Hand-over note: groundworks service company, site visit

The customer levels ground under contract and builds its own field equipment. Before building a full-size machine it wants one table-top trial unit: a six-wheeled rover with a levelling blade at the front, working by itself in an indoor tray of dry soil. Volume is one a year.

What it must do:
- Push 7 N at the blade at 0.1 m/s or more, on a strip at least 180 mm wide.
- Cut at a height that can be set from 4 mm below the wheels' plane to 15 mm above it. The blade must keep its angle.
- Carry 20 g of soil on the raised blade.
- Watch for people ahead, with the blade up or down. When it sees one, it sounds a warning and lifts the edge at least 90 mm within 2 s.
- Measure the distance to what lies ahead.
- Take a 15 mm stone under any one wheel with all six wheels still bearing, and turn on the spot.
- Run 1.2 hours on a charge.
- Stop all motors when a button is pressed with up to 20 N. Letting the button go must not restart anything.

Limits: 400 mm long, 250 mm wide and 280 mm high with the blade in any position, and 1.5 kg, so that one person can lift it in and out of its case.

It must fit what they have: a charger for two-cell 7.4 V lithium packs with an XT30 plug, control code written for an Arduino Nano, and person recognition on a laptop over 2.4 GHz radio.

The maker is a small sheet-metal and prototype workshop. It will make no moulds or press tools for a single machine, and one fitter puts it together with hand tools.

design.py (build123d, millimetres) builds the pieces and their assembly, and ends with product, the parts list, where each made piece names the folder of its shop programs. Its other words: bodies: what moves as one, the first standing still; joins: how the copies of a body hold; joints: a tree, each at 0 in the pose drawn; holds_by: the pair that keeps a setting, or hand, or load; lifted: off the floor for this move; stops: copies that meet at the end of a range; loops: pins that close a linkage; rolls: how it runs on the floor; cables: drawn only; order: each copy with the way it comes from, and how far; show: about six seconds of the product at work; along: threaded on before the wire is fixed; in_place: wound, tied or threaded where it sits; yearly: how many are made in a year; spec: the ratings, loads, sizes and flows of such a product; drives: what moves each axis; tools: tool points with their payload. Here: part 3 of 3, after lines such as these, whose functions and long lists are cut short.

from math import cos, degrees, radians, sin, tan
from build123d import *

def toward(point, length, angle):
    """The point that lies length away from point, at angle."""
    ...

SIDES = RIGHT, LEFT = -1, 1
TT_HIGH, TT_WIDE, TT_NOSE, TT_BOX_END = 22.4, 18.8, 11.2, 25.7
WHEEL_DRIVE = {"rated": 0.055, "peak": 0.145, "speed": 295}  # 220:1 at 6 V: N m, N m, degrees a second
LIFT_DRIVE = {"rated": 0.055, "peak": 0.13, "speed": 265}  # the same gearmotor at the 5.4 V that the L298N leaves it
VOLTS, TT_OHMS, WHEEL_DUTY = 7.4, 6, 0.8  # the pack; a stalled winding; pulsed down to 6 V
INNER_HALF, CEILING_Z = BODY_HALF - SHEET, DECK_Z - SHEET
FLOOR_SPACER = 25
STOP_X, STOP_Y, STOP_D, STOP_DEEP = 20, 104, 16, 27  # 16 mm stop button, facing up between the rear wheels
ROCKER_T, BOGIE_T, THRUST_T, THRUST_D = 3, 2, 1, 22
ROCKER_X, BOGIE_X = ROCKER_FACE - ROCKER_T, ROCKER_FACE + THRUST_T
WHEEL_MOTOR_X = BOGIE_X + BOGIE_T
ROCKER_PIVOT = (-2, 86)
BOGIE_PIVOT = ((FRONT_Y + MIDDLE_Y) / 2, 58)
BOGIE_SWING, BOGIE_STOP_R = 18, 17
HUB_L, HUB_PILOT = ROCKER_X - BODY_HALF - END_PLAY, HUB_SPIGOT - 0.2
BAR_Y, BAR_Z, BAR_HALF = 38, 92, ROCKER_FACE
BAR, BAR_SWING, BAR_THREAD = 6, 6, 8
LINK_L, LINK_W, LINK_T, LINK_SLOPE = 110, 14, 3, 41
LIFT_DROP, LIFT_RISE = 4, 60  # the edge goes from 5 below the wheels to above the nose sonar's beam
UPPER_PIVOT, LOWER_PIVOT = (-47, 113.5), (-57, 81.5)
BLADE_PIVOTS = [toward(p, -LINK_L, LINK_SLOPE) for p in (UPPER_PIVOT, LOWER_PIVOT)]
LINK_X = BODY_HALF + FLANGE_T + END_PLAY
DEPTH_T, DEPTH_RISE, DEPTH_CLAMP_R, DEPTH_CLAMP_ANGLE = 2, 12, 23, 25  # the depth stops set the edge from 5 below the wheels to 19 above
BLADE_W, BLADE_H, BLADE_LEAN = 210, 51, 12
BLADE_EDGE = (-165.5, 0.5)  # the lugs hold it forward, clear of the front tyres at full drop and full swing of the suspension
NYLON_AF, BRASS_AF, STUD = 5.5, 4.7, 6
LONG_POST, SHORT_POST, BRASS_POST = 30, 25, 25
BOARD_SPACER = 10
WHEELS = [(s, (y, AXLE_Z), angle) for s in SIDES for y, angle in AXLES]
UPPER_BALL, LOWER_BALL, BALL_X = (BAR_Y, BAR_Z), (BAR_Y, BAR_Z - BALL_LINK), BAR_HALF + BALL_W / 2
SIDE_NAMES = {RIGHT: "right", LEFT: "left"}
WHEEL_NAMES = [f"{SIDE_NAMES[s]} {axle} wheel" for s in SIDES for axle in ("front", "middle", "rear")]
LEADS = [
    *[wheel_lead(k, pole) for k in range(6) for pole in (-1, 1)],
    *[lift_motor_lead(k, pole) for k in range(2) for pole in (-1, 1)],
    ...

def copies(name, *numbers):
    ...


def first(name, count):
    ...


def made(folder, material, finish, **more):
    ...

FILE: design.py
def bought(name, finish, material, grams, **more):
    return {"bought": name, "finish": finish, "material": material, "grams": grams, **more}


def thread(d, pitch, start, end, male=False):
    return {"male": male, "d": d, "pitch": pitch, "from": [0, 0, start], "to": [0, 0, end]}


def spacer(material, length, stud):
    nylon = material == "nylon"
    threads = [thread(3, 0.5, length, length - STUD - 2), thread(3, 0.5, 0, -STUD, True)] if stud else [thread(3, 0.5, length, 0)]
    return bought(f"{material} hexagon spacer M3x{length}, {'male-female' if stud else 'female-female'}", "black plastic" if nylon else "brass",
                  "PA6" if nylon else "brass C360", round(length * (0.03 if nylon else 0.12), 1), threads=threads)


def gearmotor(prefix, name, colour):
    return {f"{prefix} gearbox": bought(name, colour, "ABS", 11), f"{prefix} motor can": bought(name, "zinc steel", "steel DC01", 14),
            f"{prefix} motor cap": bought(name, "#e6e1cc plastic", "PA6", 2), f"{prefix} shaft": bought(name, "white plastic", "acetal (POM)", 2)}


def gearmotor_copies(prefix, n):
    return [f"{prefix} {part}-{n}" for part in ("gearbox", "motor can", "motor cap", "shaft")]


def jst(ways):
    return bought(f"JST XH {ways}-way header with keyed plug, 3 A", "white plastic", "PA6", 0.25 * ways)


def flanged_screw(length):
    return bought(f"flanged button head screw M3x{length}, ISO 7380-2", "stainless steel", "stainless steel 304", round(0.35 + 0.045 * length, 1), threads=[thread(3, 0.5, 0, -length, True)])


def put(names, way=None, travel=40):
    names = [names] if isinstance(names, str) else names
    return {"put": names, "from": list(way), "travel": travel} if way else {"put": names}


def thread_in(names, *path):
    return {"put": [names] if isinstance(names, str) else names, "path": [list(move) for move in path]}


def group(name, *steps):
    return {"group": name, "steps": list(steps)}


UP, DOWN, FRONT, REAR = (0, 0, 1), (0, 0, -1), (0, -1, 0), (0, 1, 0)
BLADE_FACE, BLADE_BACK = ((0, -k * cos(radians(BLADE_LEAN)), k * sin(radians(BLADE_LEAN))) for k in (1, -1))
SILVER, ANODISED_BLACK, BLUE, BLACK = "#b4b4b2 anodised aluminium", "#181818 anodised aluminium", "#1458b8 plastic", "black plastic"
GEARMOTOR = "TT gear motor 220:1, 6 V, 49 rpm, 0.145 N m and 1 A stalled"
WHEEL_MOTOR, RIGHT_MOTOR, LEFT_MOTOR = (f"{GEARMOTOR}, {kind}" for kind in ("single shaft, cream", "double shaft, yellow", "single shaft, yellow"))
DRIVER_UNIT = "L298N dual bridge motor driver module, 2 A a channel, with heat sink"
BALL_LINK_UNIT, SONAR_UNIT, SENSOR_UNIT = "double ball link, 14 mm centres, 3 mm bores", "HC-SR04 ultrasonic module 5 V 15 mA, straight header", "hollow-shaft potentiometer 10k on carrier"
STANDARD = {
    "ISO7380 M3x6": ["Floor screw", "Deck screw", "Clevis screw", "Bracket screw", "Sensor screw", "Shelf screw"],
    "ISO7380 M3x8": ["Axle screw", "Board screw", "Top screw"], "ISO7380 M3x12": ["Hub screw"], "ISO7380 M3x14": ["Driver screw"],
    "ISO7380 M3x25": ["Bogie motor screw", "Lift motor screw"], "ISO7380 M3x30": ["Rear motor screw"], "ISO7380 M4x14": ["Bogie screw"],
    "ISO4762 M3x8": ["Bogie stop"], "ISO4026 M3x5": ["Collar set screw"], "ISO2338 2x6": ["Collar dowel"],
    "TAPPING 2.2x9.5": ["Wheel screw", "Collar screw", "Camera screw"], "ISO4032 M3": ["Spacer nut"], "CLINCH M3": ["Body pivot nut", "Depth nut", "Shelf nut"],
    "ISO10511 M3": ["Ball nut", "Bogie stop nut", "Bogie motor nut", "Rear motor nut", "Driver nut"], "ISO10511 M4": ["Bogie nut"],
    "INSERT M3x4": ["Holder insert", "Clevis insert"], "DIN6799 5": ["Axle clip"], "DIN6799 2.3": ["Pin clip"], "SWITCH rocker": ["Main switch"]}


def side_bodies(n, side):
    """n: 1 on the right, 2 on the left."""
    name, lift, pair = SIDE_NAMES[side], f"{SIDE_NAMES[side].title()} lift", (2 * n - 1, 2 * n)
    own = lambda *pieces: [f"{piece}-{n}" for piece in pieces]
    bodies = {  # the bundle tie hangs on the leads alone, which the rocker carries along
        f"{name} rocker": own("Rocker", "Rocker hub", "Thrust washer", "Bogie bush", "Bogie screw", "Bogie nut", "Bogie stop", "Bogie stop nut", "Motor spacer", "Ball nut", "Rocker tie", "Bundle tie")
        + copies("Hub screw", 3 * n - 2, 3 * n - 1, 3 * n) + copies("Rear motor screw", *pair) + copies("Rear motor nut", *pair)
        + gearmotor_copies("Wheel", 3 * n)[:3] + [f"Link ball-{2 * n}", f"Lower ball screw-{n}"],
        f"{name} bogie": own("Bogie") + gearmotor_copies("Wheel", 3 * n - 2)[:3] + gearmotor_copies("Wheel", 3 * n - 1)[:3]
        + [f"Bogie motor {part}-{k}" for part in ("screw", "nut") for k in range(4 * n - 3, 4 * n + 1)],
        f"{name} ball link": own("Ball link"),
        f"{name} upper link": own("Upper link", "Link collar", "Collar dowel", "Collar set screw", "Collar washer", "Collar screw") + [f"{lift} shaft-1"] + ["Sensor rotor-1"] * (side == RIGHT),
        f"{name} lower link": own("Lower link", "Lift stop"),
        f"{name} depth stop": own("Depth stop", "Depth nut", "Depth screw")}
    return bodies


def hinge(name, on, moves, side, x, at, **more):
    return {"name": name, "type": "hinge", "on": on, "moves": moves, "at": [side * x, *at], "axis": [1, 0, 0], **more}


def side_joints(n, side):
    name, link_x = SIDE_NAMES[side], LINK_X + LINK_T / 2
    rocker, bogie = f"{name} rocker", f"{name} bogie"
    return [
        hinge(f"{name} lift", "frame", f"{name} upper link", side, link_x, UPPER_PIVOT, axis=[-1, 0, 0], range=[-LIFT_DROP, LIFT_RISE],
              after={f"{each_side} depth stop": -LIFT_DROP for each_side in SIDE_NAMES.values()}),
        hinge(f"{name} depth stop", "frame", f"{name} depth stop", side, INNER_HALF - DEPTH_T / 2, LOWER_PIVOT, axis=[-1, 0, 0], range=[-LIFT_DROP, DEPTH_RISE],
              after={"right lift": DEPTH_RISE + 5}, holds_by=[f"Depth stop-{n}", "Body shell-1"]),
        hinge(f"{name} follower", "frame", f"{name} lower link", side, link_x, LOWER_PIVOT, axis=[-1, 0, 0]),
        hinge(rocker, "frame", rocker, side, ROCKER_X - HUB_L / 2, ROCKER_PIVOT),
        hinge(bogie, rocker, bogie, side, BOGIE_X + BOGIE_T / 2, BOGIE_PIVOT, range=[-BOGIE_SWING, BOGIE_SWING], holds_by="load", lifted=True),  # uneven ground moves it, not lifting
        {"name": f"{name} ball link", "type": "ball", "on": "differential", "moves": f"{name} ball link", "at": [side * BALL_X, *UPPER_BALL], "axis": [0, 0, 1]},
        *[hinge(wheel, rocker if "rear" in wheel else bogie, wheel, side, WHEEL_MOTOR_X + TT_WIDE / 2, at) for wheel, (s, at, _) in zip(WHEEL_NAMES, WHEELS) if s == side]]


def lift_drive_steps(n, side):
    out, lift = (side, 0, 0), f"{SIDE_NAMES[side].title()} lift"
    sensor = [put(["Angle sensor-1", "Sensor rotor-1"], (1, 0, 0)), put("Sensor screw-1", (1, 0, 0))] if side == RIGHT else []
    return [group(f"lift drive {n}", put(f"Lift bracket-{n}"), put(gearmotor_copies(lift, 1), out), put(copies("Lift motor screw", 2 * n - 1, 2 * n), out), *sensor),
            put(f"@lift drive {n}", UP), put(copies("Bracket screw", 2 * n - 1, 2 * n), DOWN, 50)]


def depth_stop_steps(n, side):
    out, inside, way_in = (side, 0, 0), (-side, 0, 0), ((-5 * side, 0, 0), (0, 5, 0), (0, 0, -50))
    return [thread_in(f"Body pivot nut-{n}", *way_in), group(f"depth stop {n}", put(f"Depth stop-{n}"), put(f"Depth nut-{n}", inside)),
            thread_in(f"@depth stop {n}", *way_in), put(f"Depth screw-{n}", out)]


def link_steps(n, side):
    out, inside, flat = (side, 0, 0), (-side, 0, 0), (0, *toward((0, 0), 1, LINK_SLOPE + 90))
    return [group(f"lower link {n}", put(f"Lower link-{n}"), put(f"Lift stop-{n}", inside)),
            put(f"Link bush-{n}", out), put(f"@lower link {n}", out), put(f"Body pivot screw-{n}", out),
            group(f"upper link {n}", put(f"Link collar-{n}"), put(f"Collar dowel-{n}", inside), put(f"Upper link-{n}", inside)),
            put(f"@upper link {n}", out), put(f"Collar washer-{n}", out), put(f"Collar screw-{n}", out), put(f"Collar set screw-{n}", flat)]


def suspension_steps(n, side):
    out, inside, pair, four = (side, 0, 0), (-side, 0, 0), (2 * n - 1, 2 * n), range(4 * n - 3, 4 * n + 1)
    steps = [
        group(f"bogie {n}", put(f"Bogie-{n}"), put(gearmotor_copies("Wheel", 3 * n - 2), out), put(gearmotor_copies("Wheel", 3 * n - 1), out),
              put(copies("Bogie motor screw", *four), out), put(copies("Bogie motor nut", *four), inside)),
        group(f"side {n}", put(f"Rocker-{n}"), put(f"Rocker hub-{n}", inside), put(copies("Hub screw", 3 * n - 2, 3 * n - 1, 3 * n), out),
              put(f"Motor spacer-{n}", out), put(gearmotor_copies("Wheel", 3 * n), out), put(copies("Rear motor screw", *pair), out), put(copies("Rear motor nut", *pair), inside),
              put(f"Bogie stop-{n}", out), put(f"Bogie stop nut-{n}", inside), put(f"Thrust washer-{n}", out), put(f"@bogie {n}", out),
              put(f"Bogie bush-{n}", out), put(f"Bogie screw-{n}", out), put(f"Bogie nut-{n}", inside),
              put([f"Ball link-{n}", *copies("Link ball", *pair)], out), put(f"Lower ball screw-{n}", out), put(f"Ball nut-{n}", inside)),
        put(f"@side {n}", out, 60), put(f"Axle washer-{n}", out), put(f"Axle screw-{n}", out), put(f"Upper ball screw-{n}", out)]
    for k in range(3 * n - 2, 3 * n + 1):
        steps += [group(f"wheel {k}", put(f"Rim-{k}"), put(f"Tyre-{k}", inside)), put(f"@wheel {k}", out), put(f"Wheel screw-{k}", out)]
    return steps


NUMBERED_SIDES = list(enumerate(SIDES, 1))
MAIN_PARTS = ["Relay-1", "Power plug-1", *first("Two-way plug", 7), *first("Three-way plug", 2), *first("Four-way plug", 2), "Five-way plug-1", "Lift signal plug-1"]
DRIVER_PARTS = ["Driver board-1", "Heat sink-1", "Bridge chip-1", *first("Motor terminal", 2), "Supply terminal-1", "Driver header-1", *first("Driver capacitor", 2),
                *first("Driver diode", 8), "Driver regulator-1"]
TIES = [*first("Rocker tie", 2), *first("Bundle tie", 2), *first("White tie", 3), "Arch tie-1", "Loop tie-1"]
STRIPS = ["Centre strip-1", *first("Outer strip", 2)]

product = {
    "name": "Six-wheeled rover with front levelling blade",
    "yearly": 1,

    "pieces": {
        "Body shell": made("body_shell", "aluminium 5052-H32", SILVER), "Floor": made("floor", "aluminium 5052-H32", SILVER),
        "Rocker": made("rocker", "aluminium 6061-T6", SILVER), "Bogie": made("bogie", "aluminium 5052-H32", SILVER),
        "Motor spacer": made("motor_spacer", "acrylic", "clear"), "Thrust washer": made("thrust_washer", "acetal (POM)", "white plastic"),
        "Bogie bush": made("bogie_bush", "brass C360", "brass"), "Link bush": made("link_bush", "brass C360", "brass"),
        "Lug bush": made("lug_bush", "brass C360", "brass"), "Lift stop": made("lift_stop", "brass C360", "brass"),
        "Depth stop": made("depth_stop", "aluminium 5052-H32", SILVER), "Button shelf": made("button_shelf", "aluminium 5052-H32", SILVER),
        "Sonar bracket": made("sonar_bracket", "aluminium 5052-H32", SILVER),
        "Rocker hub": made("rocker_hub", "acetal (POM)", "white plastic"), "Rocker axle": made("rocker_axle", "stainless steel 303", "stainless steel"),
        "Differential bar": made("differential_bar", "aluminium 6061-T6", ANODISED_BLACK), "Clevis": made("clevis", "PA12", "grey plastic"),
        "Differential pin": made("differential_pin", "stainless steel 303", "stainless steel"), "Rim": made("rim", "PA12", "#161616 plastic"),
        "Sonar holder": made("sonar_holder", "PA12", "grey plastic"), "Sonar gasket": made("sonar_gasket", "foam", "black foam"),
        "Lift bracket": made("lift_bracket", "aluminium 6061-T6", ANODISED_BLACK),
        "Upper link": made("upper_link", "acrylic", "clear"), "Lower link": made("lower_link", "acrylic", "clear"), "Link collar": made("link_collar", "aluminium 6061-T6", "aluminium"),
        "Blade panel": made("blade_panel", "acrylic", BLUE), "Blade lug": made("blade_lug", "acrylic", BLUE),
        "Top trim": made("top_trim", "aluminium 5052-H32", "#dcd8d8 paint"),
        "Centre strip": made("centre_strip", "stainless spring steel 301", "#707070 stainless steel"),
        "Outer strip": made("outer_strip", "stainless spring steel 301", "#707070 stainless steel"),
        "Top plate": made("top_plate", "acrylic", "clear"), "Camera case": made("camera_case", "PA12", BLUE),
        "Main board": made("main_board", "FR4", "black plastic"),
        **{piece: {"bought": name, **({"finish": "stainless steel"} if name.startswith(("ISO7380", "ISO4762")) else {})} for name, pieces in STANDARD.items() for piece in pieces},
        "Body pivot screw": flanged_screw(8), "Blade pivot screw": flanged_screw(6), "Depth screw": flanged_screw(6),
        "Holder screw": {"bought": "ISO7380 M3x6", "finish": "blackened steel"},
        "Upper ball screw": {"bought": "ISO7380 M3x12", "finish": "blackened steel"}, "Lower ball screw": {"bought": "ISO7380 M3x14", "finish": "blackened steel"},
        **gearmotor("Wheel", WHEEL_MOTOR, "#d9d4c0 plastic"), **gearmotor("Right lift", RIGHT_MOTOR, "#e3cf1c plastic"), **gearmotor("Left lift", LEFT_MOTOR, "#e3cf1c plastic"),
        "Tyre": bought("off-road model tyre 67 x 32 for a 36 mm bead", "black rubber", "rubber NR", 28),
        "Ball link": bought(BALL_LINK_UNIT, BLACK, "PA6", 0.3), "Link ball": bought(BALL_LINK_UNIT, "blackened steel", "steel C45", 0.8),
        "Axle washer": bought("DIN 9021 M3 large washer", "stainless steel", "stainless steel 304", 0.4),
        **{piece: bought("DIN 9021 M2.5 large washer", "stainless steel", "stainless steel 304", 0.3) for piece in ("Collar washer", "Camera washer")},
        "Floor spacer": spacer("brass", FLOOR_SPACER, False), "Board spacer": spacer("nylon", BOARD_SPACER, True),
        "Long post": spacer("nylon", LONG_POST, True), "Short post": spacer("nylon", SHORT_POST, True), "Brass post": spacer("brass", BRASS_POST, True),
        "Driver spacer": bought("nylon spacer sleeve 3.2 x 6 x 3", "white plastic", "PA6", 0.1),
        "Battery": bought("Li-ion battery pack 2S 18650, 7.4 V 2500 mAh 10 A, with protection, balancer and thermistor", "blue plastic", "PVC", 98),
        "Battery strap": bought("hook-and-loop strap 10 mm", "black fabric", "fabric", 1), "Grommet": bought("rubber grommet 17 x 14 x 1.5", "black rubber", "rubber EPDM", 0.6),
        "Stop button": bought("latching emergency stop switch 16 mm, 1 NC, 3 A", "red plastic", "PC", 12, threads=[thread(STOP_D, 1, 0, -10, True)]),
        "Button ring": bought("M16x1 panel nut, 19 across flats", BLACK, "PA6", 0.5, threads=[thread(STOP_D, 1, 0, 4)]),
        "Sonar": bought(SONAR_UNIT, "aluminium", "aluminium 1050-H14", 8), "Sonar mesh": bought(SONAR_UNIT, BLACK, "PA6", 0.1),
        "Angle sensor": bought(SENSOR_UNIT, BLACK, "PBT-GF30", 2), "Sensor rotor": bought(SENSOR_UNIT, "white plastic", "acetal (POM)", 0.2),
        "Camera": bought("ESP32-CAM camera module 5 V 0.3 A", BLACK, "FR4", 10),
        "Aerial": bought("self-adhesive flat aerial 2.4 GHz with U.FL lead", "#8a8c92 plastic", "ABS", 4),
        "Relay": bought("relay SRD-05VDC-SL-C, 5 V coil, 10 A", "#1c4a9c plastic", "PBT-GF30", 10),
        "Driver board": bought(DRIVER_UNIT, "red plastic", "FR4", 6), "Heat sink": bought(DRIVER_UNIT, ANODISED_BLACK, "aluminium 6063-T6", 7),
        "Bridge chip": bought(DRIVER_UNIT, BLACK, "bakelite", 5.5), "Driver header": bought(DRIVER_UNIT, BLACK, "PA6", 1),
        "Motor terminal": bought(DRIVER_UNIT, BLUE, "PA6", 1.5), "Supply terminal": bought(DRIVER_UNIT, BLUE, "PA6", 2),
        "Driver capacitor": bought(DRIVER_UNIT, "aluminium", "aluminium 1050-H14", 0.8),
        "Driver diode": bought(DRIVER_UNIT, BLACK, "bakelite", 0.06), "Driver regulator": bought(DRIVER_UNIT, BLACK, "bakelite", 0.3),
        "Power plug": bought("JST VH 2-way header with keyed plug, 10 A", "white plastic", "PA6", 1.5),
        "Two-way plug": jst(2), "Three-way plug": jst(3), "Four-way plug": jst(4), "Five-way plug": jst(5),
        "Lift signal plug": bought("JST PH 4-way header with keyed plug, 2 A", "white plastic", "PA6", 0.5),
        "Lift fuse": bought("in-line fuse 3 A in a sleeve", "#b8222c plastic", "PVC", 1), "Pack fuse": bought("in-line fuse 10 A in a sleeve", "#b8222c plastic", "PVC", 1),
        **{piece: bought("XT30 plug and socket, 15 A", "#e3cf1c plastic", "PA6", 2) for piece in ("Pack plug", "Battery plug")},
        **{piece: bought("cable tie 2.5 mm", BLACK, "PA6", 0.2, flexible=True) for piece in ("Rocker tie", "Bundle tie", "Arch tie", "Loop tie")},
        "White tie": bought("cable tie 2.5 mm, natural", "white plastic", "PA6", 0.2, flexible=True)},
    "bodies": {
        "frame": ["Body shell-1"],
        **side_bodies(1, RIGHT), **side_bodies(2, LEFT),
        "differential": ["Differential bar-1", *copies("Link ball", 1, 3), *first("Upper ball screw", 2)],
        **{wheel: [f"{piece}-{k}" for piece in ("Rim", "Tyre", "Wheel screw", "Wheel shaft")] for k, wheel in enumerate(WHEEL_NAMES, 1)},
        "blade": ["Blade panel-1", *first("Blade lug", 2), "Top trim-1", *STRIPS, *first("Lug bush", 4), *first("Blade pivot screw", 4)]},
    "joins": [
        *[join for k in range(1, 7) for join in ([f"Tyre-{k}", f"Rim-{k}", "glue"], [f"Rim-{k}", f"Wheel shaft-{k}", "press"])],
        *[[f"Lug bush-{k}", f"Blade lug-{(k + 1) // 2}", "glue"] for k in range(1, 5)],
        *[[piece, "Blade panel-1", "glue"] for piece in (*first("Blade lug", 2), "Top trim-1", *STRIPS)],
        *[join for n in (1, 2) for join in (
            [f"Link collar-{n}", f"Upper link-{n}", "glue"], [f"Collar dowel-{n}", f"Link collar-{n}", "press"], [f"Collar dowel-{n}", f"Upper link-{n}", "glue"],
            [f"Lift stop-{n}", f"Lower link-{n}", "glue"], [f"Depth nut-{n}", f"Depth stop-{n}", "press"],
            [f"Body pivot nut-{n}", "Body shell-1", "press"], [f"Shelf nut-{n}", "Body shell-1", "press"],
            [f"Holder insert-{n}", "Sonar holder-1", "press"], [f"Holder insert-{n + 2}", "Sonar holder-2", "press"], [f"Clevis insert-{n}", "Clevis-1", "press"],  # melted in with a hot tip
            [f"Axle clip-{n}", "Rocker axle-1", "snap"], [f"Battery strap-{n}", "Battery-1", "tie"],  # the strap closes by hook and loop
            ["Aerial-1", f"Short post-{n}", "glue"])],
        ["Sensor rotor-1", "Right lift shaft-1", "press"], ["Pin clip-1", "Differential pin-1", "snap"],
        ["Grommet-1", "Body shell-1", "snap"], ["Main switch-1", "Body shell-1", "snap"], ["Camera-1", "Camera case-1", "snap"],
        *[[part, "Main board-1", "solder"] for part in MAIN_PARTS]],
    "joints": [
        {"name": "differential", "type": "hinge", "on": "frame", "moves": "differential", "at": [0, BAR_Y, BAR_Z], "axis": [0, 1, 0],
         "range": [-BAR_SWING, BAR_SWING], "holds_by": "load", "lifted": True},  # uneven ground moves it, not lifting
        *side_joints(1, RIGHT), *side_joints(2, LEFT),
        hinge("blade pivot", "right upper link", "blade", RIGHT, LINK_X + LINK_T / 2, BLADE_PIVOTS[0])],
    "loops": [
        *[{"between": [link, "blade"], "at": [side * (LINK_X + LINK_T / 2), *at], "axis": [1, 0, 0]}
          for link, side, at in (("right lower link", RIGHT, BLADE_PIVOTS[1]), ("left lower link", LEFT, BLADE_PIVOTS[1]), ("left upper link", LEFT, BLADE_PIVOTS[0]))],
        *[{"between": [f"{SIDE_NAMES[s]} ball link", f"{SIDE_NAMES[s]} rocker"], "type": "ball", "at": [s * BALL_X, *LOWER_BALL], "axis": [1, 0, 0]} for s in SIDES]],
    "stops": [
        *[{"joint": "differential", "at": k * BAR_SWING, "between": ["Differential bar-1", "Body shell-1"]} for k in (-1, 1)],
        *[{"joint": f"{SIDE_NAMES[s]} bogie", "at": k * BOGIE_SWING, "between": [f"Bogie-{n}", f"Bogie stop-{n}"]} for n, s in NUMBERED_SIDES for k in (-1, 1)],
        *[{"joint": f"{SIDE_NAMES[s]} lift", "at": at, "between": [f"Lift stop-{n}", "Body shell-1"]} for n, s in NUMBERED_SIDES for at in (-LIFT_DROP, LIFT_RISE)],
        *[{"joint": f"{SIDE_NAMES[s]} lift", "at": 0, "between": [f"Lift stop-{n}", f"Depth stop-{n}"]} for n, s in NUMBERED_SIDES],
        *[{"joint": f"{SIDE_NAMES[s]} depth stop", "at": at, "between": [f"Depth screw-{n}", "Body shell-1"]} for n, s in NUMBERED_SIDES for at in (-LIFT_DROP, DEPTH_RISE)]],
    # In work the blade lies on both depth stops with its motors off: weight and push draw it down on them, 22 N on each at 7 N, and they keep it level.
    # They are set with the edge on two blocks of the wanted height. The two lift motors share only the blade's weight; the rover backs off the heap as it lifts.
    "drives": [
        *[{"joint": f"{name} lift", "by": [f"{name.title()} lift gearbox-1", f"{name.title()} lift shaft-1"], **LIFT_DRIVE} for name in SIDE_NAMES.values()],
        *[{"joint": wheel, "by": [f"Wheel gearbox-{k}", f"Wheel shaft-{k}"], **WHEEL_DRIVE} for k, wheel in enumerate(WHEEL_NAMES, 1)]],
    "tools": [{"on": "Centre strip-1", "at": [0, *BLADE_EDGE], "payload_kg": 0.02}],
    "rolls": {"along": [0, -1, 0], "wheels": [[wheel, f"Tyre-{k}"] for k, wheel in enumerate(WHEEL_NAMES, 1)]},
    # Battery rail: the 2S pack, 7.4 V, 10 A, with its 10 A fuse and its plug on the floor; on through the main switch, the XT30 plug in the tower and the fuse
    #   on the main board (18 AWG). To charge it, the XT30 is parted and its shrouded battery half goes on a 2S lithium charger, with the switch on.
    # Motor rail: the battery rail behind the 10 A relay. The stop button lies in the relay's coil circuit (yellow pair). The relay holds itself from this rail,
    #   so it stays off when the button is released, until the Nano, which reads the button at D2, is given a new start. The Nano also drops it when commands stop.
    #   Wheels: one 6 A MOSFET bridge a side on the main board, for three motors in parallel (1 A each, stalled), pulsed to 6 V; a black and white pair to each.
    #   Lift: the L298N module, fed by the red lead with its 3 A fuse and the black return; one 2 A channel and a red and white pair for each motor; four input wires.
    #   Each side and the lift return through a shunt, read at A4, A5 and A6; the Nano cuts a drive that stays over its rated current for two seconds.
    # 5 V rail: a 2 A converter on the main board that holds down to 5.3 V in, for the Nano, the relay's coil, the buzzer, the L298N's logic (orange lead; its own
    #   regulator's jumper is off), the camera (0.3 A, four wires), the two sonars (grey leads) and the lift's angle sensor (black lead, read at A0). There are no brakes.
    "cables": LEADS,
    # Screws that go into tapped aluminium or steel are set with threadlocker. The locknuts that bear on acrylic are run up snug only.
    "order": [
        put("Body shell-1"),
        group("clevis", put("Clevis-1"), put(first("Clevis insert", 2), UP)), put("@clevis", DOWN), put(first("Clevis screw", 2), UP),
        put("Differential bar-1", (1, 0, 0), 110), thread_in("Differential pin-1", (0, -20, 0), (0, 0, -40)), put("Pin clip-1", DOWN),
        put(first("Board spacer", 4), UP), put(first("Spacer nut", 4), DOWN, 50),
        put("Grommet-1", UP), thread_in(first("Shelf nut", 2), (0, -10, 0), (0, 0, -30)), put("Main switch-1", REAR),
        group("stop button", put("Button shelf-1"), put("Stop button-1", UP), put("Button ring-1", DOWN)), put("@stop button", REAR), put(first("Shelf screw", 2), REAR),
        *[step for n, s in NUMBERED_SIDES for step in depth_stop_steps(n, s)],
        group("sonar", put("Sonar holder-1"), put(first("Holder insert", 2), FRONT), put(["Sonar-1", *first("Sonar mesh", 2)], FRONT), put("Sonar gasket-1", FRONT)),
        thread_in("@sonar", (0, 14, 0), (0, 0, -40)), put(first("Holder screw", 2), FRONT),
        put("Rocker axle-1", (1, 0, 0), 110), put(first("Axle clip", 2), DOWN),
        put(first("Floor spacer", 6), DOWN, 50), put(first("Deck screw", 2), UP), put(first("Long post", 4), UP),
        *[step for n, s in NUMBERED_SIDES for step in lift_drive_steps(n, s)],
        group("floor", put("Floor-1"), put("Battery-1", UP), {"put": first("Battery strap", 2), "in_place": "tied"}, put(["Pack fuse-1", "Pack plug-1"], UP)),
        put("@floor", DOWN, 50), put(first("Floor screw", 6), DOWN),
        group("right lug", put("Blade lug-1"), put(copies("Lug bush", 1, 2), (RIGHT, 0, 0))), group("left lug", put("Blade lug-2"), put(copies("Lug bush", 3, 4), (LEFT, 0, 0))),
        group("blade", put("Blade panel-1"), put("@right lug", BLADE_BACK), put("@left lug", BLADE_BACK), put(STRIPS, BLADE_FACE), put("Top trim-1", BLADE_FACE)),
        *link_steps(1, RIGHT), thread_in("@blade", (6, 0, 0), (0, -40, 0)), put(copies("Blade pivot screw", 1, 2), (RIGHT, 0, 0)),
        *link_steps(2, LEFT), put(copies("Blade pivot screw", 3, 4), (LEFT, 0, 0)),
        *[step for n, s in NUMBERED_SIDES for step in suspension_steps(n, s)],
        group("main board", put("Main board-1"), put(MAIN_PARTS, UP)), put("@main board", UP), put(first("Board screw", 4), UP),
        put(copies("Long post", 5, 6, 7, 8), UP), put(first("Short post", 4), UP), put(first("Brass post", 4), UP),
        group("camera", put("Camera case-1"), put("Camera-1", DOWN, 50)),
        group("top", put("Top plate-1"), put(first("Driver spacer", 4), UP), put(DRIVER_PARTS, UP), put(first("Driver screw", 4), UP), put(first("Driver nut", 4), DOWN),
              put("@camera", FRONT), put(first("Camera washer", 2), REAR), put(first("Camera screw", 2), REAR)),
        group("second sonar", put("Sonar holder-2"), put(copies("Holder insert", 3, 4), FRONT), put(["Sonar-2", *copies("Sonar mesh", 3, 4)], FRONT), put("Sonar gasket-2", FRONT)),
        group("sonar bracket", put("Sonar bracket-1"), put("@second sonar", REAR), put(copies("Holder screw", 3, 4), FRONT)),
        put("@top", UP, 70), put("@sonar bracket", UP), put(first("Top screw", 4), UP), put("Aerial-1", (-1, 0, 0)),
        put("Lift fuse-1", (-1, 0, 0)), put("Battery plug-1", REAR, 50), {"put": TIES, "in_place": "tied"}],
    "show": [
        {"move": {"roll": 160}, "seconds": 1.8},
        {"move": {"right lift": LIFT_RISE}, "seconds": 1.2},
        {"move": {"roll": 40}, "seconds": 1.2},
        {"move": {"right lift": 0}, "seconds": 1},
        {"move": {"roll": 160}, "seconds": 1.4}],
    "spec": {
        "grams": 1230,
        "size": [None, None, 242], "volts": VOLTS, "watts": 12, "run_hours": 1.2,
        "loads": [{"on": "Centre strip-1", "newtons": 7, "way": [0, 1, 0], "at": [0, *BLADE_EDGE]},  # the push that the tyres' grip allows
                  {"on": "Stop button-1", "newtons": 20, "way": [0, 0, -1]}]},
}
